**Hand-over after the visit: camera crawler for large sewers**

The buyer fits out survey vans for city sewer departments. Each van gets its own reel, console and choice of sensor. They need a tethered, wheeled inspection crawler that drives a pan-and-tilt camera through round sewers, so that nobody has to walk them. They expect to take 15 a year.

**Pipes and access**
- Pipes from 800 mm up. Most are 1,200 and 1,350 mm, and there the camera must ride on the pipe's axis.
- It goes down 700 mm manhole shafts in one piece. A few sites have 600 mm covers; there it may go down in two lifts, parted with hand tools.
- Site rules allow 25 kg a person and the crew is two, so 50 kg at most.

**Work**
- At least 15 m/min with the whole tether out, up a slope of 1 in 20.
- The camera turns 150° to either side and tilts 90° up and down.
- It carries a further 3 kg, a gas sensor or a laser profiler, which the van builder picks and connects. It needs power and data.
- A dead crawler must come back by its tether.

**Tether, already on their reels**
- 200 m long, 11 mm thick, 0.1 kg/m, breaks at 4.4 kN. The crawler's end must hold that.
- It brings 120 V DC, 500 W, an earth core and data.
- The reel stays with the van, so the tether must come off the crawler without tools.

**Surroundings**
- Sewage, grit and slime, at times flooded: IP68 at 10 m of water.

**Our side**
- We are a small-lot machine shop. At this volume we can carry one simple mould and no other forming tools. Our deburring drum takes nothing longer than 300 mm.

# The design

### What the pipe, the shaft and the tether ask for

I size for 58 kg with the sensor, 569 N. The tether drags 200 × 0.1 × 9.81 × 0.5 = 98 N on wet concrete. The slope adds 38 N for crawler and tether, and rolling at 5 % another 28 N. That makes 164 N, or a grip of 0.29.

In a round pipe the wheels stand on a slope: 38° at the tyre's edge in 800 mm, 21° in 1,200 mm. The pipe's axis lies 332 mm above the tyres' lowest point in 800 mm, 560 mm in 1,200 mm and 640 mm in 1,350 mm. So the camera needs a lift, and the 700 mm shaft limits the cross-section when it is down.

### Eight small wheels and a lift that folds

| Choice | Taken | Weighed | Why it loses |
|---|---|---|---|
| Wheels | eight of 170 mm, 11 mm apart | six of 230 mm, same gap and length | the body rises 30 mm; the circle round the crawler grows from 671 to 695 mm, under 3 mm a side in the shaft |
| Drive | one motor a side, chains to four axles | a motor at each wheel | one gripping wheel may need a side's whole torque, so each motor unit stays 196 mm long; a pair needs 392 mm across, and the side covers' plates are 244 mm apart |
| Motor position | lengthwise, with bevel gears | across, without them | 196 mm doesn't go into a room 138 mm wide |
| Lift | parallel links | a column under the camera | 249 mm of height less 203 mm of rise leaves 46 mm of guide; a 518 N push 419 mm above it puts 4.7 kN on the guide |

### From motor to tread

Each 48 V, 100 W planetary motor gives 7 N m at 94 rpm. A 2:1 bevel pair brings 47 rpm and, after losses, 11 N m a side, 22 N m peak. Both sides push with 22 / 0.085 = 259 N, against the 164 N needed. The peak push is 518 N.

Turning on dry, flat concrete takes 0.7 × 569 × 0.181 = 72 N m. The rated torque gives 51 N m and the peak 102 N m, so sharp turns are short bursts.

On each side three 06B chains link the axles, 19 pitches apart. If one wheel takes everything, a chain pulls 22 / 0.0259 = 850 N; it breaks at 8.9 kN. A roller on an eccentric tensions each chain.

The tyre is cylindrical for 35 mm, then conical at 28°, between the slopes of the pipes. Its grooves run on over the cone. The hub is dished over the axle housing, so the outer bearing sits inside the wheel. With a quarter of the weight on one wheel, three times over, the 20 mm axle sees 427 N × 62 mm. A sideways skid adds 0.7 × 427 N × 67 mm, which makes about 62 MPa in all; 316 yields at 205 MPa. Plain rolling, which tires the axle, gives 142 N × 62 mm, or 12 MPa.

### Water at the turning shafts

Each axle has two pressure seals, one facing the water and one the gas, behind a V-ring. Their land is hard chromed. There are three gas rooms: drive housing with side cases, electronics housing, and camera unit. Each holds 0.5 bar of nitrogen and a pressure sensor, so a leak shows on the console.

### Lifting the camera level

Links 300 mm long swing from 3° to 47° and raise the camera axis from 504 to 707 mm. The actuator's lever is shortest at the bottom, 46 mm. With a camera unit of about 7.3 kg and links of 3.3 kg (estimates), it needs (7.3 × 0.30 + 3 × 0.165 + 3.3 × 0.15) × 9.81 / 0.046 = 680 N of its 1,500 N. Its screw locks itself. Lowered, the carrier stands on two rubber buffers, which take most of a landing.

The sensor sits on a slotted deck on the links. Two spare ports serve it.

### Pan and tilt that survive a knock

Worm motors with 2:1 spur gears give 1.8 N m at 30°/s. A 3 kg head 20 mm out of balance would need 0.6 N m. Each large gear is clamped between two linings and slips at 500 N × 0.3 × 2 × 13.6 mm = 4 N m, so a blow puts at most 2 N m on the worm motor's shaft. Magnetic sensors read the axes themselves, behind the slipping gears. The two large lamps sit on the fixed trunnions: they pan but don't tilt. Four spots tilt with the camera.

### Tether end and lifting points

The termination drops into an open slot under a ball lock pin. Two cranked arms take 2.2 kN each. If nothing held their pivots apart, the 55.8 mm step would put 2,200 × 55.8 / 341 = 360 MPa into the 8 × 32 mm section, well past the yield of 304. The heads of the pivot screws hold them apart, through the side plates and the rear bar. Each head then takes 2,200 × 55.8 / 128 = 959 N, and the arm's bends see 959 × 36 / 341 = 101 MPa, half the yield.

Slung by four lugs, the rear two halfway along, the crawler would hang tail down. So it has only two lugs, in front, and behind them an eye in each side plate. Down a shaft it hangs nose down on its bail.

### Pieces, materials and processes

| Pieces | Material | Process | What it asks of the shape |
|---|---|---|---|
| Drive, electronics and pan housings, side cases and side covers, yoke, head shell | aluminium 6061-T6 | milled from solid | rounded pocket corners, seal grooves in flat faces |
| Axles, pan shaft, trunnions | stainless 316 | turned, seats ground | reliefs beside the shoulders |
| Wheel hubs | 6061-T6 | turned, then milled and broached | stepped hollows |
| Tyres | NBR | moulded on the hub, our one mould | one cavity for all eight |
| Side plates | 6061-T6 | laser cut | edges chamfered on the mill, as they are too long for the drum; so are those of the links and all other pieces over 300 mm |
| Links, lugs, bail arms | stainless 304 | laser cut; arms bent | flat outlines |
| Tray, deck, motor plates | 5052-H32 | laser cut, some bent | at most one bend |
| Spur gears, pinions | phosphor bronze, 304 | turned, hobbed | plain blanks |
| Idler rollers, tether sleeve | acetal | turned | round |

Motors, actuator, bevel gears, chains, sprockets, bearings, seals, connectors, slip rings and cameras are bought.

### Power and cables

Two converters make 48 V and 24 V. Rated loads are 2 × 2.6 × 48 = 250 W for the drives and about 90 W for the rest, some 380 W from the tether at 90 % efficiency. Both drives at their 5 A peak would pass 500 W, so the drive board holds what they draw to (500 × 0.9 − 90) / 48 = 7.5 A together. That is too much when the lift runs and pan and tilt stall: the rest, with clutches and boards, then takes about 117 W, even without the sensor. The limit must come down to (450 − 117) / 48 = 6.9 A, less the sensor's share. With peak torque on both sides the motors then run slower.

Two cables run under a clamp on the drive lid to the head and the lift. The head's cable hangs in a loop that pays out as the links rise.

The bus lead between drive board and control board has a plug type of its own. If it shared that of the spare-port leads, a swap could put 24 V on the bus.

### Building and servicing

Motors and bevel shafts go into the drive housing first. Each side cover comes as a unit with axles and chains and plugs in by a tang, so it can come off while the lid stays shut. Then follow electronics, frame, lift, camera unit, wheels and bail.

### Check against the brief

| Target | Verdict |
|---|---|
| 800 mm pipe | met: crown at 732 mm, head's top at 567 mm |
| On the axis in 1,200 and 1,350 mm | met: 560 and 640 mm, within 504 to 707 mm |
| 700 mm shaft | met: 671 mm, hung nose down with the lift lowered, if its wheels are kept along the wall |
| 600 mm cover, two lifts | met: 516 mm without the camera unit, which leaves by four pins and a plug, with a hex key and circlip pliers |
| 50 kg | **missed**: the budget is 48 kg, but the pieces add up to about 54 kg. At least 54 − 48 = 6 kg must come out before release, or 54 + 3 − 50 = 7 kg if the sensor stays on when the crew lifts, first from the side plates, housings and steel links, whose strength has to be worked out again. Until then the camera unit travels apart, which leaves 54 − 7.3 = 46.7 kg to carry, 49.7 kg with the sensor, still to be weighed |
| 15 m/min, 1 in 20, full tether | speed met: 19.8 m/min in 800 mm pipe, where the tyre rolls on a 67 mm radius; grip on slime to be tested, also at 48 kg without the sensor, which needs (98 + 33 + 24) / 471 = 0.33 |
| Pan 150°, tilt 90° | met: 175° and 110° each way |
| 3 kg sensor, power and data | met, but the deck tilts with the links, up to 47°, so a laser profiler needs the lift lowered. Whether it must also work with the camera on the axis is still to be asked of the buyer; if so, the deck must move to the carrier, which stays level |
| Dead crawler comes back | met along the pipe: even with locked wheels it drags at 0.7 × 569 / cos 38° = 505 N in 800 mm pipe, or 641 N with the tether's drag and the slope, and the tether holds 4,400 N. A clutch frees the motors, but the gearheads still turn; their drag is to be measured. **Missed** at the 700 mm shaft if it dies with the lift raised: the screw holds the lift up, and someone below must first take the camera unit off. Before release the actuator must be one with a quick release that the crew can pull from the street with a hooked pole, while its screw still holds the lift when the stop button cuts the current. Tests must show that the released lift sinks from 47°, where it pushes the rod with only (7.3 × 0.30 + 3.3 × 0.15) × 9.81 × cos 47° / 0.134 = 134 N, and slowly enough for a hand to get clear |
| 4.4 kN | to be tested by a proof pull on the bail |
| Tether off without tools | met: one plug, one pin |
| 120 V, 500 W | met at rated load, some 380 W; **missed** at the worst peak, (7.5 × 48 + 117) / 0.9 = 530 W, until the drive board's limit is lowered |
| IP68 at 10 m | to be tested: the gas outweighs the water only down to 5 m, below that the seals work alone |

None of the changes named here as due before release is in the model yet: its pieces still add up to about 54 kg, its actuator has no quick release, and its drive board still allows 7.5 A.

design.py (build123d, millimetres) builds the pieces and their assembly, and ends with product, the parts list, where each made piece names the folder of its shop programs. Its other words: bodies: what moves as one, the first standing still; joins: how the copies of a body hold; joints: a tree, each at 0 in the pose drawn; stops: copies that meet at the end of a range; loops: pins that close a linkage; couples: gears, screws, belts and cables; rolls: how it runs on the floor; cables: drawn only; order: each copy with the way it comes from, and how far; show: about six seconds of the product at work; along: threaded on before the wire is fixed; yearly: how many are made in a year; spec: the ratings, loads, sizes and flows of such a product; drives: what moves each axis; tools: tool points with their payload; tolerances: datums, sizes and fits that matter, by piece. Part 1 of 6:

FILE: design.py
"""Tethered eight-wheel sewer inspection crawler with a camera lift and a pan and tilt head. x right, y forward, z up."""

import math
from functools import cache

from build123d import *


# ---------------------------------------------------------------- standards
PITCH = {3: 0.5, 4: 0.7, 5: 0.8, 6: 1, 8: 1.25, 10: 1.5}  # ISO metric coarse
CLEAR = {3: 3.4, 4: 4.5, 5: 5.5, 6: 6.6, 8: 9, 10: 10.5}  # ISO 273 clearance holes
CAP_HEAD = {3: 5.5, 4: 7, 5: 8.5, 6: 10, 8: 13}  # ISO 4762
BUTTON_HEAD = {3: 5.7, 4: 7.6, 8: 14}  # ISO 7380
SHOULDER = {10: (8, 13, 16, 7, 5), 12: (10, 16, 18, 9, 6)}  # ISO 7379: thread, its length, head, its height, key
POST_THREAD = 6  # of M3 standoffs
HEX_KEY = {3: 2.5, 4: 3, 5: 4, 6: 5, 8: 6}
SMALL_KEY = {3: 2, 4: 2.5, 5: 3, 6: 4, 8: 5}  # ISO 7380 and ISO 10642
GROOVE = {1.5: (2.1, 1.1), 2: (2.8, 1.5), 3: (4, 2.3)}  # O-ring cord: width and depth of its groove
LEAD_IN = 0.5  # chamfer on seats and shaft ends
EDGE_BREAK, PLATE_BREAK = 0.3, 0.5  # chamfers on the milled and the laser-cut edges of pieces too large to tumble
RING_RAMP = math.tan(math.radians(20))  # slope of the lead-in of a bore that an O-ring slides into, ISO 3601-2
SLIP = 0.04  # comes off a shaft that slides into an H7 hole
DOWEL_FIT = 0.02  # a dowel's hole is reamed this much under to hold it, and over to slide on it
BEARING_FIT, RELIEF = 0.01, (1.3, 0.15)  # a ground bearing seat is this much over its size, m5; width and depth of the relief at its shoulder
BUSH_FIT, SEAL_FIT, LIP_FIT = 0.04, 0.2, 0.3  # as sold, a bush and a shaft seal are this much over their seats, and the seal's lip under its shaft
FINE = 1.5  # pitch of ports, caps and the termination

# ---------------------------------------------------------------- running gear; widths are measured from the middle plane
CHAIN_PITCH, CHAIN_ROLLER, SPROCKET_TEETH, CHAIN_SPAN = 9.525, 6.35, 17, 19  # ISO 606 06B-1
AXLE_STEP = CHAIN_SPAN * CHAIN_PITCH
AXLES = [k * AXLE_STEP for k in (-1.5, -0.5, 0.5, 1.5)]
DRIVEN = AXLES[1]  # the left side is the right one turned half round
TYRE_R, TYRE_TIP_R, TYRE_W, TYRE_FLAT, TYRE_X = 85, 66, 70, 35, 180
TREAD_COUNT, TREAD_W, TREAD_DEPTH = 18, 6, 4
AXLE_Z = TYRE_R
RIM_R, RIM_TIP_R, RIM_WALL = 74, 56, 3
HUB_FROM, HUB_TO, HUB_WEB, HUB_BOSS_R = 38, 62, 6, 17  # along the wheel
HUB_HOLE, HUB_HOLE_R, HUB_HOLES, HUB_HOLLOWS = 20, 34, 6, ((66, 6), (63, 12), (60, 18))  # hollows: radius and depth
WHEEL_CAP_D, WHEEL_CAP_T = 36, 7
WHEEL_TAPER, WHEEL_DRAW = 1 / 10, 1  # the axle ends this much inside the hub, so that the cap draws the hub tight on its taper
AXLE_D, AXLE_COLLAR_D, AXLE_FROM = 20, 25, 89.5
TAPER_FROM, AXLE_TO = TYRE_X + HUB_FROM - WHEEL_DRAW, TYRE_X + HUB_TO - WHEEL_DRAW
BEARING_OD, BEARING_W, INNER_BEARING, OUTER_BEARING = 42, 12, 128, 180  # 6004
SEAL_OD, SEAL_W, SEAL_X, SEAL_LIP_D, V_RING_W = 35, 7, 194, 21, 6  # two pressure seals behind the housing's lip, and a V-ring before it
SEAL_LAND_TO, AXLE_HOLLOW = SEAL_X + 2 * SEAL_W + 3, (9, 70)  # a stub axle is drilled for weight
CHAIN_ROWS, SPROCKET_FROM, SPROCKET_TO = (97.5, 112.5), 92.5, 120
CHAIN_PLATES, SPROCKET_T, SPROCKET_HUB = (8.26, 5.72, 10.7), 5.3, 34  # plate height, width between and over the plates
IDLER_D, IDLER_W, IDLER_HEIGHT, IDLER_PLAY = 30, 30, 16, 0.25  # a roller presses the middle of each chain's upper run down
ECCENTRIC_D, ECCENTRIC_FLANGE, ECCENTRIC_L, ECCENTRIC_THROW, ECCENTRIC_ANGLE, IDLER_BOSS = 24, 28, 32, 6, 45, 18  # turned on, it takes up 1.4 % of wear
IDLERS = [u + AXLE_STEP / 2 for u in AXLES[:-1]]
IDLER_SCREWS = [(u - ECCENTRIC_THROW * math.cos(math.radians(ECCENTRIC_ANGLE)), IDLER_HEIGHT - ECCENTRIC_THROW * math.sin(math.radians(ECCENTRIC_ANGLE))) for u in IDLERS]
CLIP_T, CLIP_SLOT, CLIP_GROOVE, BORE_CLIP_T = 1.2, 1.3, 19, 1.75  # DIN 471 for 20 and DIN 472 for 42
KEY_W, KEY_L, KEY_SEAT, KEY_TOP = 6, 20, 3.5, 12.8  # DIN 6885
KEYS = ((SPROCKET_FROM + SPROCKET_TO) / 2, (TAPER_FROM + AXLE_TO) / 2)
BEVEL_SEAT_D, BEVEL_FROM, BEVEL_TO, BEVEL_KEY_W, BEVEL_KEY_L, BEVEL_KEY_SEAT = 17, 42, 64, 5, 16, 3
BEVEL_MODULE, BEVEL_TEETH, BEVEL_FACE, BEVEL_PINION_HUB, BEVEL_PINION_BACK, BEVEL_PINION_SCREW = 2, (16, 32), 10, 22, 43.5, 39
BEVEL_GEAR_HUB, BEVEL_GEAR_SCREW, BEVEL_COLLAR_D, BEVEL_SHAFT_TO = 36, 58, 28, 89
PEDESTAL_BEARING, PEDESTAL_BEARING_X, WALL_BEARING, WALL_BEARING_X, BEARING_FLOAT = (12, 28, 8), 30, (25, 37, 7), 71, 0.2  # 6001 and 6805, on both sides of the bevel gear
TANG_FROM, TANG_SLOT, TANG_PLAY = 80, 8, 0.2  # the drive axle plugs into the bevel shaft, so that a side comes off alone
HOUSING_D, HOUSING_L, HOUSING_SPIGOT, HOUSING_FLANGE, HOUSING_FLANGE_T, HOUSING_PCD = 50, 88, 54, 78, 6, 66
HOUSING_RING_Z = 6

# side cases
CASE_X, CASE_DEPTH, CASE_FLOOR, CASE_FLANGE_T = 85, 37, 3, 10
CASE_HALF, CASE_ROOM_R, CASE_WALL_R, CASE_R, CASE_RING_R, CASE_SCREW_R = 281, 34, 38, 46, 36.7, 42
CASE_LUGS, CASE_LUG_W, CASE_LUG_T, CASE_LUG_TOP, CASE_LUG_HOLE = (-250, -90, 0, 90, 250), 44, 12, 63, (12, 55)
COVER_X, COVER_T, COVER_BOSS = CASE_X + CASE_DEPTH, 5, 14
COVER_SCREWS = [(e * u, s * CASE_SCREW_R) for e in (-1, 1) for u in (45, 135, 215) for s in (-1, 1)] + [
    (e * (CASE_HALF + CASE_SCREW_R * math.sqrt(0.5)), s * CASE_SCREW_R * math.sqrt(0.5)) for e in (-1, 1) for s in (-1, 1)]
COVER_DOWELS = [(s * 195, CASE_SCREW_R) for s in (-1, 1)]
CASE_BOLTS, CASE_DOWEL, CASE_VENT, VENT_D = [(u, v) for u in (-54, -26) for v in (-12, 12)], (-4, 0), (-40, 0), 4.5  # the vent lets the drive housing's gas into the case
PAD_RING_TO, PAD_RING_R, PAD_FROM, PAD_TO = -20, 26, -123, 13
SLEEVE_D, SLEEVE_SPIGOT, SLEEVE_BORE, SLEEVE_IN = WALL_BEARING[1], 35, 32, CASE_X - WALL_BEARING_X - WALL_BEARING[2]

# drive housing
TUB_Z, TUB_H, TUB_L, TUB_RIM, TUB_WALL, TUB_FLOOR, TUB_FLANGE_T, TUB_CORNER = 40, 82, 400, 16, 5, 4, 13, 11
TUB_W, TUB_TOP = 2 * CASE_X, TUB_Z + TUB_H
TUB_RIB, TUB_RIB_H, TUB_RING_IN, TUB_SCREW_IN, LID_T = (33, 62), 16, 12, 5.5, 5
CLAMP_SCREW_X, CLAMP_W, CLAMP_L, CLAMP_H, CLAMP_CABLE, CLAMP_SQUEEZE = 11, 34, 16, 33, 7, 0.6
LID_END = TUB_L / 2 - TUB_SCREW_IN
CLAMP_SCREWS = [(s * CLAMP_SCREW_X, -LID_END) for s in (-1, 1)]
LID_SCREWS = [(s * (CASE_X - TUB_SCREW_IN), e * y) for s in (-1, 1) for e in (-1, 1) for y in (35, 105, 168)] + [
    (s * 52, e * LID_END) for s in (-1, 1) for e in (-1, 1)] + [(s * CLAMP_SCREW_X, LID_END) for s in (-1, 1)]
TUB_REAR = -(TUB_L / 2 - TUB_RIM + TUB_WALL)
TUB_PORTS, TUB_VALVE = [(-45, 85), (45, 85)], (0, 75)
MOTOR_X, MOTOR_FACE, MOTOR_BOSS, MOTOR_PCD, MOTOR_SHAFT, MOTOR_SHAFT_L = 30, 56, 32, 44, 12, 32
MOTOR_KEY_W, MOTOR_KEY_L, MOTOR_KEY_SEAT, MOTOR_KEY_TOP, MOTOR_KEY_AT = 4, 16, 2.5, 7.8, 22  # DIN 6885
MOTOR_PARTS = ((56, 62), (50, 26), (52, 94), (45, 14))  # gearhead, clutch, motor, encoder: diameter and length
BRACKET_W, BRACKET_T, BRACKET_FOOT, BRACKET_FOOT_T, BRACKET_TOP, BRACKET_HOLE = 54, 7, 25, 6, 24, (21, 18.5)
BRACKET_DROP, BRACKET_DOWEL = AXLE_Z - TUB_Z - TUB_RIB_H, (22.5, 11)
PEDESTAL_FACE, PEDESTAL_T, PEDESTAL_W, PEDESTAL_TOP, PEDESTAL_HOLE = PEDESTAL_BEARING_X + PEDESTAL_BEARING[2], 12, 38, 67, 24
SENSOR_SIZE, SENSOR_FOOT, SENSOR_HOLE = (14, 12, 7), (30, 1.6), 11  # a pressure sensor

# ---------------------------------------------------------------- frame
SIDE_X, SIDE_T = CASE_X + CASE_LUG_T, 8
SIDE_OUTLINE = [(-443, 121), (-400, 121), (-385, 132), (372, 132), (372, 203), (215, 203), (150, 282), (60, 309),
                (-122, 309), (-135, 296), (-165, 185), (-185, 170), (-443, 170)]
SLING_EYE, SLING_EYE_AT = 12, (-212, 156)  # slung by these and the front lugs it hangs level
DRIVER_HOLE = 12  # a driver reaches the actuator's pin through the side plate
FRAME_Z = AXLE_Z + CASE_LUG_HOLE[1]
CROSS_Y, CROSS_T, CROSS_CLEVIS = CASE_LUGS[-1], 14, 10
REAR_BAR_Y, REAR_BAR_Z, REAR_BAR_W, REAR_BAR_H, REAR_BAR_HOLE = -381, 160, 24, 20, 6
OUTRIGGER_Y, OUTRIGGER_Z, OUTRIGGER_L, OUTRIGGER_W, OUTRIGGER_H = 330, 186, 100, 25, 30
OUTRIGGER_FOOT, OUTRIGGER_FOOT_T, OUTRIGGER_BOLT = 78, 12, 29
LUG_X, LUG_W, LUG_H, LUG_T, LUG_EYE, LUG_EYE_Z, LUG_SCREW = 182, 40, 53, 5, 10, 26, 10

# ---------------------------------------------------------------- electronics housing
BOX_W, BOX_H, BOX_REAR, BOX_FRONT, REAR_T, FRONT_T = 178, 152, -125, 20, 8, 10
BOX_Z = AXLE_Z + CASE_LUG_TOP + BOX_H / 2
BOX_FROM, BOX_TO = BOX_REAR + REAR_T, BOX_FRONT - FRONT_T
BOX_L, BOX_Y = BOX_TO - BOX_FROM, (BOX_TO + BOX_FROM) / 2
BOX_WALL, BOX_CORNER, BOX_EDGE_R, BOX_RING_OUT, BOX_POCKET = 13, 11, 4, 2.9, (92, 108, 8)
BOX_FLOOR_POCKET = 134
BOX_SCREWS = [(sx * x, sz * z) for sx in (-1, 1) for sz in (-1, 1) for x, z in ((82, 69), (18, 71.5), (84.5, 50), (84.5, 24))]
BOX_BOLTS = [(-92, 293.5), (-92, 155), (-15, 155)]  # y, z
SPACER_T = SIDE_X - BOX_W / 2
SPACER_OUTLINE = [(-116, 148), (-3, 148), (-3, 165), (-78, 165), (-78, 302), (-116, 302)]
RED_PORTS = [(-37, 274), (37, 274), (-64, 174), (64, 174)]  # x, z: head, lift, left drive, right drive
TETHER_PORT, CAMERA_PORT = (0, 258), (0, 205)
ELBOW_PORTS, SPARE_PORTS, VALVE_PORTS = [(-65, 277), (65, 277)], [(-36, 230), (36, 230)], [(-65, 240), (65, 240)]
RED_M, TETHER_M, SMALL_M, PORT_L = 16, 20, 12, 10  # port threads
SOCKETS = {SMALL_M: (16, 5, 13), RED_M: (20, 7, 17), TETHER_M: (26, 8, 20)}  # across flats, top of the hexagon, top of the nose
RED_D, RED_TOP, RED_END, TETHER_PLUG_D, TETHER_PLUG_END, METAL_PLUG_END, ELBOW_OUT, ELBOW_BARREL = 28, 37, 58, 36, 66, 40, 20, (-28, 12)
SONDE_AT, SONDE_L, SONDE_W, SONDE_H, SONDE_SCREW, SONDE_SEAT = (-20, -52), 92, 34, 36, 36, 9
BRICK_X, BRICK_SIZE, BRICK_HOLES = 33, (61, 58, 12.7), (50.8, 48.3)  # half-brick converters
STACK_SIZE, STACK_HOLES, STACK_GAPS, BOARD_T, TRAY_T = (120, 90), (110, 80), (20, 30, 25), 1.6, 3
MODEM_SIZE, MODEM_HOLES = (70, 50, 18), (80, 40)
FUSE_X, FUSE_SIZE, FUSE_FOOT, FUSE_HOLE = 53, (10, 28, 12), (44, 3), 18
EARTH_AT, PANEL_EARTH_AT, EARTH_T, EARTH_L, EARTH_WASHER = (-18, 52), (-10, 55), 0.8, 14, (4.3, 8, 1.1)
RESISTOR_AT, RESISTOR_SIZE, RESISTOR_FOOT, RESISTOR_HOLE = (4, -46), (20, 25, 12), (38, 2), 15  # the brake resistor, SOT-227
DRIVE_HEADERS = {"48 V": (-30, -37), "control": (4, -37), "left motor": (-52, -8), "right motor": (52, -8), "left encoder": (-52, 20), "right encoder": (52, 20),
                 "brake": (43, -37)}
CONTROL_HEADERS = {"24 V": (38, -36), "drive": (10, -36), "modem": (-20, -35), "rear camera": (-35, -35), "head": (-27, 35), "lift": (25, 35), "sonde": (-4, 35), "left link": (-52, 15), "right link": (52, 15),
                   "left spare": (-52, 1), "right spare": (52, 1)}
AXIS_HEADERS = {"in": (0, -21), "out": (0, 21), "motor": (14, 0), "sensors": (15.5, 13.6)}
AXIS_BOARD, AXIS_BOARD_HOLES, AXIS_BOARD_POST = (40, 56), (32, 48), 20

# ---------------------------------------------------------------- lift
LIFT_Y, LIFT_Z, LINK_GAP, LINK_L, LIFT_ANGLE = -45, 292, 70, 300, 3
LINK_T, LINK_W, LINK_END_R, BUSH_FLANGE_T, LIFT_PLAY = 6, 24, 16, 1, 0.2
LINK_X = SIDE_X - LIFT_PLAY - BUSH_FLANGE_T - LINK_T
TIP_Y, TIP_Z = LIFT_Y + LINK_L * math.cos(math.radians(LIFT_ANGLE)), LIFT_Z + LINK_L * math.sin(math.radians(LIFT_ANGLE))
PIN_D, PIN_L, PIN_FLANGE, PIN_FLANGE_T, PIN_SCREW, BUSH_OD = 10, 15, 32, 3, 11, 12
PIN_WASHER, PIN_CLIP_T, PIN_CLIP_SLOT, PIN_CLIP_GROOVE = (10.2, 18, 1), 1, 1.1, 9.6  # a thrust washer and DIN 471 for 10 at both ends of each lower link
BASE_PIN_L, TIP_PIN_L = 20, 34  # of a lower link
BARS, BAR_W, BAR_H, BAR_HOLE = (133, 198), 24, 16, 6.5
DECK_W, DECK_FROM, DECK_TO, DECK_LIP, DECK_SCREW, DECK_T, DECK_BEND, SHEET_T = 116, 75, 212, 20, 48, 4, 5, 1.5
P_CLIP_X, P_CLIP_HOLE, P_CLIP_T = 77, 11.5, 1.2  # holds the head's cable on the first bar
DECK_SLOT, DECK_SLOTS = (44, 14), [(103, -30), (103, 30), (133, 0), (165, -30), (165, 30), (196, 0)]
LIP_SLOT, LIP_SLOTS = (8, 4), [(s * 6, -14) for s in (-1, 1)]
CLEVIS_L, CLEVIS_W, CLEVIS_BASE, CLEVIS_PIN, CLEVIS_GAP, CLEVIS_EARS, CLEVIS_SCREW = 74, 24, 8, 23, 21.8, (8, 13), 30
ACTUATOR_ROD, ACTUATOR_TUBE, ACTUATOR_MOTOR, ACTUATOR_OFFSET, ACTUATOR_CASE, ACTUATOR_ENDS, ACTUATOR_RUN = 20, 33, 38, 37, (16, 46), (172, 116), 78.5
CHEEK_T, CHEEK_BOSS, CHEEK_HALF, CHEEK_TOP, CHEEK_FACE = 6, 24, 30, 32, LINK_X - LIFT_PLAY - BUSH_FLANGE_T
CHEEK_SCREWS, CHEEK_TOE = [(u, v) for u in (-22, 22) for v in (4, 24)], 14
# The lowered carrier stands with its cheeks' toes on two buffers; the lift's zero is taught on them, inside the actuator's stroke
BUFFER_D, BUFFER_TOP_D, BUFFER_H, BUFFER_PLATE, BUFFER_STUD, BUFFER_SQUEEZE = 25, 21, 10, (23, 2), 18, 0.2
REST_D, REST_HEAD, REST_TAP, RESTS = 18, 3, 19, [(s * 75, 3) for s in (1, -1)]  # the buffers' posts on the front cross plate
REST_H = round(TIP_Z - LINK_GAP - CHEEK_TOE - BUFFER_H + BUFFER_SQUEEZE - FRAME_Z - CROSS_T / 2, 1)

# ---------------------------------------------------------------- pan unit; its own heights run down from its top face
PAN_Y, PAN_TOP, PAN_W, PAN_H, PAN_REAR, PAN_FRONT = 262, 372, 132, 80, -84, 46
PAN_L, PAN_MID = PAN_FRONT - PAN_REAR, (PAN_FRONT + PAN_REAR) / 2
BASE_PIN_GRIP, TIP_PIN_GRIP = SIDE_X + SIDE_T - LINK_X, LINK_X + LINK_T - PAN_W / 2  # through side plate and lower link, and through lower link and cheek
PAN_ROOM, PAN_CORNER, PAN_ROOF, PAN_COVER_T = (104, 106), 8.5, 10, 4
PAN_BOSS_W, PAN_BOSS_REAR, PAN_BOSS_FRONT = 60, -29, PAN_MID + PAN_ROOM[1] / 2  # the bearing's boss grows out of the front wall
PAN_SCREWS = [(s * 59, PAN_MID + e * 58) for s in (-1, 1) for e in (-1, 1)] + [(s * 61, -7) for s in (-1, 1)] + [(0, PAN_MID + e * 60.5) for e in (-1, 1)]
PAN_PORT = (-18, -17)
PAN_VALVE, PAN_SENSOR = (-22, -45), (29, -50)  # pan housing, yoke, head and lamps are one room for the gas
YOKE_STOP, STOP_PIN = (-53, 13), 4  # the housing's pin stands opposite
SHAFT_D, SMALL_BEARING_OD, SMALL_BEARING_W, SHAFT_NOSE_D, SHAFT_FLAT, SMALL_BEARING_SEAT = 15, 24, 5, 17.5, 0.7, 23.98  # 6802 in an N7 seat
PAN_SEAL, PAN_LIP, PAN_BEARING, PAN_BEARING_TOP = (25, 37, 7), (25.6, 1.5), (20, 47, 20.6), -9  # the lip covers the seal; 3204
PAN_BEARING_Z = PAN_BEARING_TOP - PAN_BEARING[2]
PAN_FLANGE_D, PAN_FLANGE, PAN_FLANGE_SCREWS, PAN_FLANGE_RING_R, PAN_SPIGOT = 44, (1, 6), [(x, y) for x in (-12, 12) for y in (-12.5, 12.5)], 9, (10, 2.5)
GEAR_MODULE, PINION_TEETH, GEAR_TEETH, GEAR_FACE, BACKLASH = 1, 24, 48, 6, 0.15
PINION_HUB_D, PINION_L, PINION_SCREW = 16, 11.5, 8.7
GEAR_BORE, GEAR_HUB_D, GEAR_COLLAR, GEAR_HUB_L, GEAR_NOSE, GEAR_FLAT = 22, 32, 6.5, 27, 2, 1.2
LINING_T, KEYED_WASHER, SLIP_M, SLIP_NUT = 1, (42, 2), 20, (32, 6, 1)  # KM4: thread; outside, height and pitch
DISC_SPRING, DISC_SPRING_FREE, DISC_SPRING_FITTED = (40, 20.4, 1), 2.3, 2  # DIN 2093 C: 500 N as fitted, so two linings of friction 0.3 slip at 4 N m
GEAR_AT = GEAR_COLLAR + LINING_T  # along the hub, from the back of its collar
KEYED_AT = GEAR_AT + GEAR_FACE + LINING_T
SLIP_NUT_AT = KEYED_AT + KEYED_WASHER[1] + DISC_SPRING_FITTED
GEAR_CENTRES = GEAR_MODULE * (PINION_TEETH + GEAR_TEETH) / 2
MAGNET_D, MAGNET_W, READER_FROM, READER_SIZE, READER_HOLES = 27, 6, 14.5, (12, 18, 6), [(-21.5, -6), (-21.5, 6)]  # each axis' own angle sensor
CAPSULE_BORE, CAPSULE_L, ROTOR_D, ROTOR_L, ROTOR_ARM, ROTOR_PLAY = 8, 20, 4, 5, 7, 0.1  # slip rings
PAN_HUB_Z = PAN_BEARING_Z - 2.5
PAN_SHAFT_END = PAN_HUB_Z - GEAR_HUB_L - MAGNET_W
WORM_BOX, WORM_END, WORM_SHAFT, WORM_OUT, WORM_HOLES = (46, 32, 25), 14.5, 6, 14, [(x, y) for x in (-25, 8) for y in (-9, 9)]
WORM_FLAT, WORM_CAN = 0.5, 39
PAN_MOTOR_ANGLE, TILT_MOTOR_ANGLE, PAN_POST, CONTACT_POST, PLATE_T = 15, 37.5, 20, 12, 2
PAN_MOTOR = (GEAR_CENTRES * math.cos(math.radians(PAN_MOTOR_ANGLE)), GEAR_CENTRES * math.sin(math.radians(PAN_MOTOR_ANGLE)))
PAN_MOTOR_Z = PAN_BEARING_Z - PAN_POST - 2 * PLATE_T
PAN_POSTS, PAN_BOARD_AT = [(s * x, y) for s in (-1, 1) for x, y in ((24, 27.5), (15, -25))], (-20, -51)  # the left two go on to the contact plate
PAN_PLATE_OUTLINE = [(-29, 33), (-29, -12), (-20, -30), (20, -30), (49.5, -20), (49.5, 22), (29, 33)]
CONTACT_OUTLINE = [(-29, 33), (-29, -12), (-20, -30), (-9, -30), (-9, -ROTOR_ARM), (8, -ROTOR_ARM), (8, 8), (-18, 33)]
GUARD_W, GUARD_DROP, GUARD_REACH, GUARD_SCREWS, GUARD_SCREW_Z = 110, 66, 26, (-22, 0, 22), -18
GUARD_SLOT_X, GUARD_SLOT_Z, GUARD_SLOT_W, GUARD_OVAL, GUARD_OVAL_AT, GUARD_STRIP = 8, -40, 16, (24, 13), (30, 13), (74, 13)

# ---------------------------------------------------------------- yoke, head and lamps
YOKE_W, YOKE_T, YOKE_BASE, YOKE_D, YOKE_H, YOKE_GUSSET, SOLE_T = 158, 16, 13, 36, 91, (9, 16), 4
YOKE_Z, ARM_X = PAN_TOP + PAN_FLANGE[1] + SOLE_T, (YOKE_W - YOKE_T) / 2
WIRE_WAY, ARM_WAY, WIRE_HOLE, YOKE_RING_R, YOKE_SCREW_SEAT = 7, 6.2, 5.2, 5.75, 7.5  # the wires' bores in the pan shaft, in the arms and beyond them
CHANNEL, CHANNEL_CORNER, CHANNEL_DEPTH, SOLE_RING_OUT = (149, 12), 4, 8.5, 2  # the wires' channel is wider than the sole's hole, and the O-ring runs round both
SOLE_SCREWS = [(s * 73, e * 13) for s in (-1, 1) for e in (-1, 1)]  # beside the pan housing, where a key reaches them; the flange's screws clamp the sole's middle
COUPLER_D, COUPLER_L, COUPLER_AT, COUPLER_CLIP_L, COUPLER_CLIP_T = 6.5, 20, (-42, -1.5), 10, 0.8  # in the channel; the lead from the pan shaft to it is its slack
ARM_SEAT, ARM_SOCKET_L, BLOCK_PLUG_L, PLUG_NOSE, PLUG_SUNK = 7.5, 10, 5, (4.8, 4.5), 0.3  # each block plugs into its arm as it goes down on its dowels
TILT_Z, BLOCK_TOP, BLOCK_SCREW, BLOCK_NECK = 504, 15, 13, 19
BLOCK_DOWEL, BLOCK_DOWEL_L, BLOCK_DOWEL_ZONE, BLOCK_DOWELS = 3, 12, 0.03, [(s * 4, s * 9) for s in (-1, 1)]  # about an arm's middle; they square the tilt axis
BLOCK_DROP = TILT_Z - YOKE_Z - YOKE_H
HEAD_R, HEAD_W, HEAD_H, HEAD_REAR, HEAD_FRONT = 69.5, 124, 126, -46, 44
HEAD_SCREWS = [(65 * math.cos(math.radians(q + a)), 65 * math.sin(math.radians(q + a))) for q in (0, 90, 180, 270) for a in (26, 64)]
HEAD_ROOM_R, HEAD_ROOM_W, HEAD_RING_R, HEAD_WEB, HEAD_WINDOW = 56, 100, 58.9, (-2, 4), 60
SKID_W, SKID_H, SKID_L, SKID_R = 40, 10, 64, 5
TILT_BEARING_X, TILT_SEAL_X, THRUST_T, PAN_RANGE, TILT_RANGE = 51.5, 56.8, 0.8, 175, 110
HEAD_STOP_R = 28  # two pins meet the left block a degree beyond the tilt's range
HEAD_STOP_ANGLE = math.radians(180 - TILT_RANGE - 1) - math.asin((YOKE_D + STOP_PIN) / 2 / HEAD_STOP_R)
HEAD_STOPS = [(HEAD_STOP_R * math.cos(HEAD_STOP_ANGLE), s * HEAD_STOP_R * math.sin(HEAD_STOP_ANGLE)) for s in (-1, 1)]
TRUNNION_FROM, TRUNNION_TO, TRUNNION_BORE = TILT_BEARING_X - GEAR_HUB_L, 98.5, CAPSULE_BORE
# Outward the trunnion steps down twice, so that none of its O-rings meets a cross hole as block and lamp slide on
COLLAR_D, COLLAR_FROM, COLLAR_TO, LAMP_SEAT_D, LAMP_SEAT_FROM, STEP_PLAY = 18, 63.2, 73, 13, 91.5, 0.5
TRUNNION_RINGS = {"Collar O-ring": (COLLAR_D, 64.6), "Trunnion O-ring": (SHAFT_D, 74.6), "Lamp seat O-ring": (LAMP_SEAT_D, 95)}  # bore, and where the groove starts
WIRE_HOLE_X, BLOCK_SET_X, LAMP_SCREW_X, SET_FLAT_W = 70, 80, 88.5, 5  # the wires cross between two O-rings; the set screws stand on the wet side
HEAD_COVER_T, HEAD_CONE_R, HEAD_CONE_H, HEAD_CAP_D, HEAD_CAP_T, HEAD_CAP_M, HEAD_CAP_PINS = 4, 60, 10, 42, 7, 24, 28
NOSE_D, NOSE_L, NOSE_ROOM, APERTURE, WINDOW_D, WINDOW_T, WINDOW_RING_D, WINDOW_PCD = 76, 22, (44, 50, 13), 38, 50, 5, 44, 63
SPOT_D, SPOT_L, SPOT_LAND_T, SPOT_PCD, SPOTS = 17, 14, 8, 95, 4  # lights that tilt with the camera
GASKET_T = 0.5  # squeezed by a fifth
WINDOW_SEAT = NOSE_L - WINDOW_T - 0.8 * GASKET_T
ZOOM_SIZE, ZOOM_HOLES = (36, 40, 58), (20, 28)
TILT_MOTOR = (-GEAR_CENTRES * math.cos(math.radians(TILT_MOTOR_ANGLE)), GEAR_CENTRES * math.sin(math.radians(TILT_MOTOR_ANGLE)))
TILT_FACE = TRUNNION_FROM - PLATE_T - 0.5
FORK = ROTOR_D / 2 + ROTOR_PLAY  # half the slot that turns a slip ring's rotor
CHASSIS_OUTLINE = [(16, -12), (16, -48), (-25, -48), (-46, -29), (-46, -READER_FROM), (-24, -READER_FROM), (-24, -FORK), (-19, -FORK),
                   (-19, FORK), (-24, FORK), (-24, READER_FROM), (-46, READER_FROM), (-46, 29), (-25, 48), (16, 48), (16, 37)]
TILT_READER_X = -TRUNNION_FROM - MAGNET_W / 2
CHASSIS_LEG, CHASSIS_SCREWS, HEAD_BOARD_X = 43, [(-16, -42), (-16, 42), (9, 43)], -26
LAMP_X, LAMP_W, LAMP_H, LAMP_R, LAMP_BACK, LAMP_FACE, LAMP_END = 101, 34, 114, 13, -14, 16, (38, 28)
LAMP_ROOM, LAMP_CORNER, LAMP_RING_OUT, LAMP_WIRE_X = (20, 84, 5), 3.5, 2.5, 2
LENS_SHEET, LENS_T, LENS_RIM, LENS_PLAY, LENS_FLOAT, LAMP_BEZEL_T = 4, 3, 4.2, 0.3, 0.1, 9  # the rim is milled to LENS_T, so the sheet's tolerance leaves the O-ring's squeeze alone
LENS_SCREWS, LAMP_BOARD, LAMP_BOARD_SCREW = [(x, y) for x in (-6, 6) for y in (-51, 51)], (18, 82), 36.5

# ---------------------------------------------------------------- bail; its own lengths run back from the pivot
BAIL_Y, BAIL_Z, BAIL_T, BAIL_H, BAIL_BUSH = -412, 153, 8, 32, 14
BAIL_X = SIDE_X - BUSH_FLANGE_T - LIFT_PLAY - BAIL_T / 2
BAIL_KNEE, BAIL_ANGLE, BAIL_RADIUS, BAIL_END, BAIL_HOLES, BAIL_STOP_D = 36, 45, 12, 150, (116, 140), 8
BAIL_STOP = (BAIL_Y - 21, BAIL_Z - (BAIL_H + BAIL_STOP_D) / 2)  # y, z
TOW_W, TOW_L, TOW_H, BAIL_SHOULDER, BAIL_WASHER_T = 64, 44, 38, 12, 2.5
TOW_NOSE, TOW_PLAY, TOW_PIN_Z = (29.5, 16), 0.3, 54  # the termination lies in an open slot, under a pin that is pulled out behind the arms
BALL_LOCK_PIN_D, BALL_LOCK_PIN_GRIP, BALL_LOCK_PIN_TIP, BALL_LOCK_PIN_BALL, BALL_LOCK_PIN_OVER, BALL_LOCK_PIN_SHOULDER, BALL_LOCK_PIN_ST = 6, 30, 7, 2.2, 7, 10, 2
BALL_LOCK_PIN_HL, BALL_LOCK_PIN_HW, BALL_LOCK_PIN_HH, BALL_LOCK_PIN_BUTTON, BALL_LOCK_PIN_TRAVEL = 18, 18, 13, 6, 2.5  # its handle and button
EYE_AT, EYE_M, EYE_THREAD, EYE_COLLAR, EYE_RING = 76, 8, 13, (20, 6), (20, 36)  # DIN 580 on the right arm's slant, for the safety cord
TOW_FROM = sum(BAIL_HOLES) / 2 - TOW_L / 2
BAIL_STEP = BAIL_X - TOW_W / 2 - BAIL_T / 2
NECK_D, NECK_HEAD, TERMINATION_D, TERMINATION_L, TAIL_M, TAIL_L, TETHER_D = 20, 12, 32, 20, 30, 20, 11
NECK_L = TOW_L + TOW_NOSE[1] + TOW_PLAY
NECK_FLATS, NECK_FLATS_L, CONE_L, CONE_D = 17, 10, 25, (15, 12)  # the pin lies over a flat, so the termination can't turn; the potting cone
TOW_PIN_Y = (NECK_FLATS + BALL_LOCK_PIN_D + TOW_PLAY) / 2
YELLOW_D, YELLOW_L, YELLOW_LIP, BOOT_D, BOOT_L = (36, 42), 63, 11, (25, 21), 106

UP, DOWN, RIGHT, LEFT, AHEAD, BACK = (0, 0, 1), (0, 0, -1), (1, 0, 0), (-1, 0, 0), (0, 1, 0), (0, -1, 0)
FOOT = (Align.CENTER, Align.CENTER, Align.MIN)


# ================================================================ features that many pieces share
def grid(width, height):
    return [(x * width / 2, y * height / 2) for x in (-1, 1) for y in (-1, 1)]


def ring_of(diameter, count, start=0):
    return [(diameter / 2 * math.cos(a), diameter / 2 * math.sin(a)) for a in (math.radians(start + 360 * k / count) for k in range(count))]


def level(points, z):
    return [(x, y, z) for x, y in points]


def spots(points, way=UP):
    """A place at each point, with its z along way."""
    return [Location(Plane(origin=p, z_dir=way)) for p in points]


def half_section(points):
    """The face that a turned piece is revolved from: (radius, height) pairs."""
    return Face(Wire.make_polygon([(r, 0, z) for r, z in points]))


def cutter(points):
    return Solid.revolve(half_section(points), 360, Axis.Z)


def plain(d, depth, lead=0):
    """A hole with a flat end, or one that goes through; lead chamfers its mouth."""
    mouth = [(d / 2 + lead, 0), (d / 2, -lead)] if lead else [(d / 2, 0)]
    return cutter([(0, 0), *mouth, (d / 2, -depth), (0, -depth)])


def blind(d, depth, core, end):
    """A finished diameter in a drilled hole that runs on to end, with the drill's point."""
    return cutter([(0, 0), (d / 2, 0), (d / 2, -depth), (core / 2, -depth), (core / 2, -end), (0, -end - core / 2 * math.tan(math.radians(20)))])


def drilled(d, depth):
    return cutter([(0, 0), (d / 2, 0), (d / 2, -depth), (0, -depth - d / 2 * math.tan(math.radians(20)))])


def tapped(d, depth):
    return blind(d, depth, d - PITCH[d], depth + 2 * PITCH[d])


def dowelled(d, depth, fit=-DOWEL_FIT):
    return blind(d + fit, depth, d - 0.2, depth + 1)


def countersunk(d, depth):
    return plain(CLEAR[d], depth, (2.24 * d - CLEAR[d]) / 2)


def ring_bore(d, mouth, depth):
    """A bore that an O-ring slides into; its lead-in starts at the diameter mouth."""
    return cutter([(0, 0), (mouth / 2, 0), (d / 2, (d - mouth) / 2 / RING_RAMP), (d / 2, -depth), (0, -depth)])


def relief(r, shoulder, way):
    """Outline of the grinding wheel's run-out beside a shoulder, from the seat to the shoulder; way points from the shoulder to the seat."""
    end = shoulder + way * RELIEF[0]
    return [(r, end), (r - RELIEF[1], end), (r - RELIEF[1], shoulder)]


def holes(tool, points, way=UP):
    """Cuts the tool into the piece that is being built, at each point of a face that looks along way."""
    with Locations(*spots(points, way)):
        add(tool, mode=Mode.SUBTRACT)


def rims_at(part, *heights):
    """The outer edges of a piece's level faces at these heights."""
    return [edge for z in heights for face in part.faces().filter_by(Plane.XY) if abs(face.center().Z - z) < 0.01 for edge in face.outer_wire().edges()]


def loop(length, width, radius):
    """A rounded rectangle, a slot or a circle, as a face on XY."""
    with BuildSketch(mode=Mode.PRIVATE) as shape:
        if min(length, width) - 2 * radius > 0.01:
            RectangleRounded(length, width, radius)
        elif length - width > 0.01:
            SlotOverall(length, width)
        else:
            Circle(radius)
    return shape.face()


def ring_groove(path, cord, place):
    """Cuts an O-ring's groove along path (length, width, corner radius) into the face at place."""
    (length, width, radius), (wide, deep) = path, GROOVE[cord]
    band = Face(loop(length + wide, width + wide, radius + wide / 2).outer_wire(), [loop(length - wide, width - wide, radius - wide / 2).outer_wire()])
    add(Solid.extrude(band, (0, 0, -deep)).moved(place), mode=Mode.SUBTRACT)


def circle_path(radius):
    return (2 * radius, 2 * radius, radius)


def spur_outline(teeth):
    """Involute teeth of 20 degrees, one of them on +x."""
    pitch, press = GEAR_MODULE * teeth / 2, math.radians(20)
    base, tip, root = pitch * math.cos(press), pitch + GEAR_MODULE, pitch - 1.25 * GEAR_MODULE
    radii = [max(base, root) + (tip - max(base, root)) * k / 4 for k in range(5)]
    halves = [tooth_half(r, pitch, GEAR_MODULE, BACKLASH) for r in radii]
    edges = []
    for k in range(teeth):
        at = lambda r, a: Vector(r * math.cos(a + 2 * math.pi * k / teeth), r * math.sin(a + 2 * math.pi * k / teeth))
        for side in (-1, 1):
            edges.append(Edge.make_spline([at(r, side * a) for r, a in zip(radii, halves)]))
            if base > root:
                edges.append(Edge.make_line(at(root, side * halves[0]), at(base, side * halves[0])))
        edges.append(Edge.make_three_point_arc(at(tip, -halves[-1]), at(tip, 0), at(tip, halves[-1])))
        edges.append(Edge.make_three_point_arc(at(root, halves[0]), at(root, math.pi / teeth), at(root, 2 * math.pi / teeth - halves[0])))
    return Face(Wire(edges))


def tooth_half(r, pitch, module, backlash):
    """Half the angle that an involute tooth spans at radius r."""
    involute = lambda a: math.tan(a) - a
    base = pitch * math.cos(math.radians(20))
    return (math.pi * module / 2 - backlash) / 2 / pitch + involute(math.radians(20)) - involute(math.acos(min(base / r, 1)))


CASE_RING = (2 * (CASE_HALF + CASE_RING_R), 2 * CASE_RING_R, CASE_RING_R)
PAD_RING, PAD_RING_AT = (PAD_RING_TO - DRIVEN + 2 * PAD_RING_R, 2 * PAD_RING_R, PAD_RING_R), (PAD_RING_TO + DRIVEN) / 2
LID_RING = (TUB_W - 2 * TUB_RING_IN, TUB_L - 2 * TUB_RING_IN, TUB_CORNER + TUB_RIM - TUB_RING_IN)
BOX_RING = (BOX_W - 2 * (BOX_WALL - BOX_RING_OUT), BOX_H - 2 * (BOX_WALL - BOX_RING_OUT), BOX_CORNER + BOX_RING_OUT)
PAN_RING = (PAN_ROOM[0] + 2 * BOX_RING_OUT, PAN_ROOM[1] + 2 * BOX_RING_OUT, PAN_CORNER + BOX_RING_OUT)
SOLE_RING = (CHANNEL[0] + 2 * SOLE_RING_OUT, CHANNEL[1] + 2 * SOLE_RING_OUT, CHANNEL_CORNER + SOLE_RING_OUT)
LAMP_RING = (LAMP_ROOM[0] + 2 * LAMP_RING_OUT, LAMP_ROOM[1] + 2 * LAMP_RING_OUT, LAMP_CORNER + LAMP_RING_OUT)


# ================================================================ wheels and axles
def taper(x):
    """The radius of a wheel's seat at a distance from the middle plane."""
    return (AXLE_D - SLIP - WHEEL_TAPER * (x - TAPER_FROM)) / 2


@cache
def make_wheel_hub():
    slope = (RIM_R - RIM_TIP_R) / (TYRE_W - TYRE_FLAT)
    inside, bore = RIM_R - RIM_WALL, taper(TYRE_X + HUB_FROM + LEAD_IN)
    with BuildPart() as hub:
        revolve(half_section([(inside, 0), (RIM_R, 0), (RIM_R, TYRE_FLAT), (RIM_TIP_R, TYRE_W), (RIM_TIP_R - 5, TYRE_W), (RIM_TIP_R - 10, HUB_TO),
                              (taper(TYRE_X + HUB_TO), HUB_TO), (bore, HUB_FROM + LEAD_IN), (bore + LEAD_IN, HUB_FROM), (inside - 5 * slope, HUB_FROM), (inside, HUB_FROM - 5)]), Axis.Z)
        for radius, depth in HUB_HOLLOWS:
            with BuildSketch(Plane.XY.offset(HUB_FROM)):
                Circle(radius)
                Circle(HUB_BOSS_R, mode=Mode.SUBTRACT)
            extrude(amount=depth, mode=Mode.SUBTRACT)
        holes(plain(HUB_HOLE, HUB_WEB), level(ring_of(2 * HUB_HOLE_R, HUB_HOLES), HUB_TO))
        with Locations((KEY_TOP / 2, 0, HUB_FROM)):
            Box(KEY_TOP, KEY_W, HUB_TO - HUB_FROM, align=FOOT, mode=Mode.SUBTRACT)  # keyway, DIN 6885
    return hub.part


@cache
def make_tyre():
    """The grooves run over the cone and its edge, which is what bears in a round pipe."""
    with BuildPart() as groove:
        with BuildSketch(*[Plane(origin=(r, 0, z)) for r, z in ((TYRE_R, 0), (TYRE_R, TYRE_FLAT), (TYRE_TIP_R, TYRE_W))]):
            RectangleRounded(2 * TREAD_DEPTH, TREAD_W, 1.5)
        loft(ruled=True)
    with BuildPart() as tyre:
        with BuildSketch(Plane.XZ) as section:
            Polygon((RIM_R, 0), (TYRE_R, 0), (TYRE_R, TYRE_FLAT), (TYRE_TIP_R, TYRE_W), (RIM_TIP_R, TYRE_W), (RIM_R, TYRE_FLAT), align=None)
            fillet([v for v in section.vertices() if abs(v.X - TYRE_TIP_R) < 0.01], 5)
        revolve(axis=Axis.Z)
        with PolarLocations(0, TREAD_COUNT):
            add(groove.part, mode=Mode.SUBTRACT)
    return tyre.part


@cache
def make_wheel_cap():
    r = WHEEL_CAP_D / 2
    with BuildPart() as cap:
        revolve(half_section([(0, 0), (r, 0), (r, WHEEL_CAP_T - 2), (r - 2, WHEEL_CAP_T), (0, WHEEL_CAP_T)]), Axis.Z)
        holes(countersunk(8, WHEEL_CAP_T), [(0, 0, WHEEL_CAP_T)])
    return cap.part


def axle(inner_end):
    """z is the distance from the middle plane, less INNER_BEARING. The seals run on hard chrome, which brings their land up to size."""
    r, seat, collar, clip, nose = (AXLE_D + BEARING_FIT) / 2, (AXLE_D - SLIP) / 2, AXLE_COLLAR_D / 2, CLIP_GROOVE / 2, taper(AXLE_TO - 1)
    groove = lambda z: [(seat, z), (clip, z), (clip, z + CLIP_SLOT), (seat, z + CLIP_SLOT)]
    outline = [(0, inner_end), (seat - LEAD_IN, inner_end), (seat, inner_end + LEAD_IN), *groove(SPROCKET_FROM - CLIP_SLOT), *groove(SPROCKET_TO), (seat, INNER_BEARING - 2), (r, INNER_BEARING - 1),
               *relief(r, INNER_BEARING + BEARING_W, -1), (collar, INNER_BEARING + BEARING_W), (collar, OUTER_BEARING), *relief(r, OUTER_BEARING, 1)[::-1],
               (r, OUTER_BEARING + BEARING_W), (seat, OUTER_BEARING + BEARING_W + 1), (seat, TAPER_FROM), (nose, AXLE_TO - 1), (nose - LEAD_IN, AXLE_TO), (0, AXLE_TO)]
    with BuildPart() as shaft:
        revolve(half_section([(x, z - INNER_BEARING) for x, z in outline]), Axis.Z)
        for z in KEYS:
            with BuildSketch(Plane(origin=(0, AXLE_D / 2 - KEY_SEAT, z - INNER_BEARING), x_dir=UP, z_dir=AHEAD)):
                SlotOverall(KEY_L, KEY_W)  # keyway, DIN 6885
            extrude(amount=r, mode=Mode.SUBTRACT)
        holes(tapped(8, 16), [(0, 0, AXLE_TO - INNER_BEARING)])
    return shaft.part


@cache
def make_stub_axle():
    with BuildPart() as shaft:
        add(axle(AXLE_FROM))
        holes(drilled(*AXLE_HOLLOW), [(0, 0, AXLE_FROM - INNER_BEARING)], DOWN)
    return shaft.part


@cache
def make_drive_axle():
    with BuildPart() as shaft:
        add(axle(TANG_FROM))
        with Locations(*[(0, s * (TANG_SLOT - TANG_PLAY + AXLE_D) / 2, TANG_FROM - INNER_BEARING) for s in (-1, 1)]):
            Box(AXLE_D, AXLE_D, AXLE_FROM - TANG_FROM, align=FOOT, mode=Mode.SUBTRACT)
    return shaft.part


@cache
def make_bevel_shaft():
    """z is the distance from the middle plane."""
    small, large = [(bearing[0] + BEARING_FIT) / 2 for bearing in (PEDESTAL_BEARING, WALL_BEARING)]
    gear, collar, end, seat_to = (BEVEL_SEAT_D - SLIP) / 2, BEVEL_COLLAR_D / 2, (WALL_BEARING[0] - SLIP) / 2, WALL_BEARING_X + WALL_BEARING[2]
    with BuildPart() as shaft:
        revolve(half_section([(0, PEDESTAL_BEARING_X - 1), (small - LEAD_IN, PEDESTAL_BEARING_X - 1), (small, PEDESTAL_BEARING_X), *relief(small, PEDESTAL_FACE, -1), (gear - LEAD_IN, PEDESTAL_FACE),
                              (gear, PEDESTAL_FACE + LEAD_IN), (gear, BEVEL_TO), (collar, BEVEL_TO), (collar, WALL_BEARING_X), *relief(large, WALL_BEARING_X, 1)[::-1], (large, seat_to), (end, seat_to + 1),
                              (end, BEVEL_SHAFT_TO - LEAD_IN), (end - LEAD_IN, BEVEL_SHAFT_TO), (0, BEVEL_SHAFT_TO)]), Axis.Z)
        with BuildSketch(Plane(origin=(0, BEVEL_SEAT_D / 2 - BEVEL_KEY_SEAT, (BEVEL_FROM + BEVEL_TO) / 2), x_dir=UP, z_dir=AHEAD)):
            SlotOverall(BEVEL_KEY_L, BEVEL_KEY_W)  # keyway, DIN 6885
        extrude(amount=gear, mode=Mode.SUBTRACT)
        with Locations((0, 0, TANG_FROM - LEAD_IN)):
            Box(BEVEL_COLLAR_D, TANG_SLOT, BEVEL_SHAFT_TO, align=FOOT, mode=Mode.SUBTRACT)
    return shaft.part

@cache
def make_eccentric():
    """It stands on the side cover; its screw lies toward -x, and the hole for a pin spanner toward +x."""
    r, flange, shoulder = (ECCENTRIC_D - SLIP) / 2, ECCENTRIC_FLANGE / 2, IDLER_W + 2 * IDLER_PLAY
    with BuildPart() as post:
        revolve(half_section([(0, 0), (r - LEAD_IN, 0), (r, LEAD_IN), (r, shoulder), (flange, shoulder), (flange, ECCENTRIC_L), (0, ECCENTRIC_L)]), Axis.Z)
        holes(countersunk(6, ECCENTRIC_L), [(-ECCENTRIC_THROW, 0, ECCENTRIC_L)])
        holes(plain(8, ECCENTRIC_L), [(ECCENTRIC_THROW, 0, ECCENTRIC_L)])
    return post.part


@cache
def make_idler_roller():
    r, bore = IDLER_D / 2, ECCENTRIC_D / 2 + 0.1  # acetal swells and shrinks, so it has this much more play
    with BuildPart() as roller:
        revolve(half_section([(bore, 0), (r, 0), (r, IDLER_W), (bore, IDLER_W)]), Axis.Z)
    return roller.part


@cache
def make_axle_housing():
    spigot, flange, barrel, seat, seal = (HOUSING_SPIGOT - SLIP) / 2, HOUSING_FLANGE / 2, HOUSING_D / 2, BEARING_OD / 2, SEAL_OD / 2
    (wide, deep), top = GROOVE[2], COVER_BOSS + HOUSING_FLANGE_T
    clip, shoulder, seals = INNER_BEARING - COVER_X, OUTER_BEARING + BEARING_W + BEARING_FLOAT - COVER_X, SEAL_X + 2 * SEAL_W - COVER_X
    with BuildPart() as housing:
        revolve(half_section([
            (seat + LEAD_IN, 0), (spigot - LEAD_IN, 0), (spigot, 1), (spigot, HOUSING_RING_Z), (spigot - deep, HOUSING_RING_Z), (spigot - deep, HOUSING_RING_Z + wide),
            (spigot, HOUSING_RING_Z + wide), (spigot, COVER_BOSS), (flange, COVER_BOSS), (flange, top - LEAD_IN), (flange - LEAD_IN, top), (barrel, top),
            (barrel, HOUSING_L - 2), (barrel - 2, HOUSING_L), (SEAL_LIP_D / 2, HOUSING_L), (SEAL_LIP_D / 2, seals), (seal, seals), (seal, shoulder + 1.5),
            (seal + LEAD_IN, shoulder), (seat, shoulder), (seat, clip), (22.25, clip), (22.25, clip - 1.85), (seat, clip - 1.85), (seat, 1)]), Axis.Z)  # groove: DIN 472 for 42
        holes(plain(CLEAR[5], HOUSING_FLANGE_T), level(ring_of(HOUSING_PCD, 4, 45), top))
    return housing.part


# ================================================================ side cases and drive housing
@cache
def make_side_case():
    hole_u, hole_v = CASE_LUG_HOLE
    with BuildPart() as case:
        with BuildSketch() as back:
            SlotCenterToCenter(2 * CASE_HALF, 2 * CASE_WALL_R)
            with Locations(*[(u, CASE_LUG_TOP / 2) for u in CASE_LUGS]):
                RectangleRounded(CASE_LUG_W, CASE_LUG_TOP, 3)
            fillet([v for v in back.vertices() if abs(v.Y - CASE_WALL_R) < 0.01 and abs(v.X) < CASE_HALF - 1], 8.5)
        extrude(amount=CASE_DEPTH - CASE_FLANGE_T)
        with Locations((0, CASE_R + CASE_LUG_TOP / 2, CASE_LUG_T)):
            Box(2 * CASE_HALF, CASE_LUG_TOP, CASE_DEPTH, align=FOOT, mode=Mode.SUBTRACT)  # the side plate stands here
        with BuildSketch(Plane.XY.offset(CASE_DEPTH)):
            SlotCenterToCenter(2 * CASE_HALF, 2 * CASE_R)
        extrude(amount=-CASE_FLANGE_T)
        chamfer(rims_at(case, 0, CASE_DEPTH), EDGE_BREAK)
        with BuildSketch(Plane.XY.offset(CASE_FLOOR)):
            SlotCenterToCenter(2 * CASE_HALF, 2 * CASE_ROOM_R)
        extrude(amount=CASE_DEPTH, mode=Mode.SUBTRACT)
        ring_groove(CASE_RING, 2, Pos(0, 0, CASE_DEPTH))
        holes(plain(4, CASE_FLANGE_T), level(COVER_SCREWS, CASE_DEPTH))
        holes(dowelled(4, 6), level(COVER_DOWELS, CASE_DEPTH))
        holes(plain(SLEEVE_SPIGOT, CASE_FLOOR), [(DRIVEN, 0, 0)], DOWN)
        holes(plain(VENT_D, CASE_FLOOR), [(*CASE_VENT, 0)], DOWN)
        holes(plain(6 + DOWEL_FIT, CASE_FLOOR), [(*CASE_DOWEL, 0)], DOWN)
        holes(plain(CLEAR[6], CASE_FLOOR), level(CASE_BOLTS, 0), DOWN)
        holes(plain(6, CASE_LUG_T), [(u + s * hole_u, hole_v, 0) for u in CASE_LUGS[1:-1] for s in (-1, 1)], DOWN)
        holes(plain(CLEAR[6], CASE_LUG_T), [(e * CROSS_Y + s * hole_u, hole_v, 0) for e in (-1, 1) for s in (-1, 1)], DOWN)
    return case.part


@cache
def make_side_cover():
    with BuildPart() as cover:
        with BuildSketch():
            SlotCenterToCenter(2 * CASE_HALF, 2 * CASE_R)
        extrude(amount=COVER_T)
        with Locations(*[(u, 0) for u in AXLES]):
            Cylinder(HOUSING_FLANGE / 2, COVER_BOSS, align=FOOT)
        with Locations(*IDLER_SCREWS):
            Cylinder(IDLER_BOSS / 2, COVER_BOSS, align=FOOT)
        chamfer(rims_at(cover, 0, COVER_T, COVER_BOSS), EDGE_BREAK)
        holes(tapped(6, 9.5), level(IDLER_SCREWS, 0), DOWN)
        holes(plain(HOUSING_SPIGOT, COVER_BOSS, 1), [(u, 0, COVER_BOSS) for u in AXLES])
        holes(tapped(5, 9.5), [(u + x, y, COVER_BOSS) for u in AXLES for x, y in ring_of(HOUSING_PCD, 4, 45)])
        holes(plain(CLEAR[4], COVER_T), level(COVER_SCREWS, COVER_T))
        holes(plain(4 + DOWEL_FIT, COVER_T), level(COVER_DOWELS[:1], COVER_T))
        with BuildSketch():
            with Locations(COVER_DOWELS[1]):
                SlotOverall(6, 4 + DOWEL_FIT)  # the second dowel only keeps it from turning
        extrude(amount=COVER_T, mode=Mode.SUBTRACT)
    return cover.part


@cache
def make_cross_sleeve():
    """It centres the side case, whose floor holds it against the wall's bearing."""
    r, spigot, bore, end = (SLEEVE_D - SLIP) / 2, (SLEEVE_SPIGOT - SLIP) / 2, SLEEVE_BORE / 2, SLEEVE_IN + CASE_FLOOR
    with BuildPart() as sleeve:
        revolve(half_section([(bore, 0), (r - LEAD_IN, 0), (r, LEAD_IN), (r, SLEEVE_IN), (spigot, SLEEVE_IN), (spigot, end - LEAD_IN), (spigot - LEAD_IN, end), (bore, end)]), Axis.Z)
    return sleeve.part
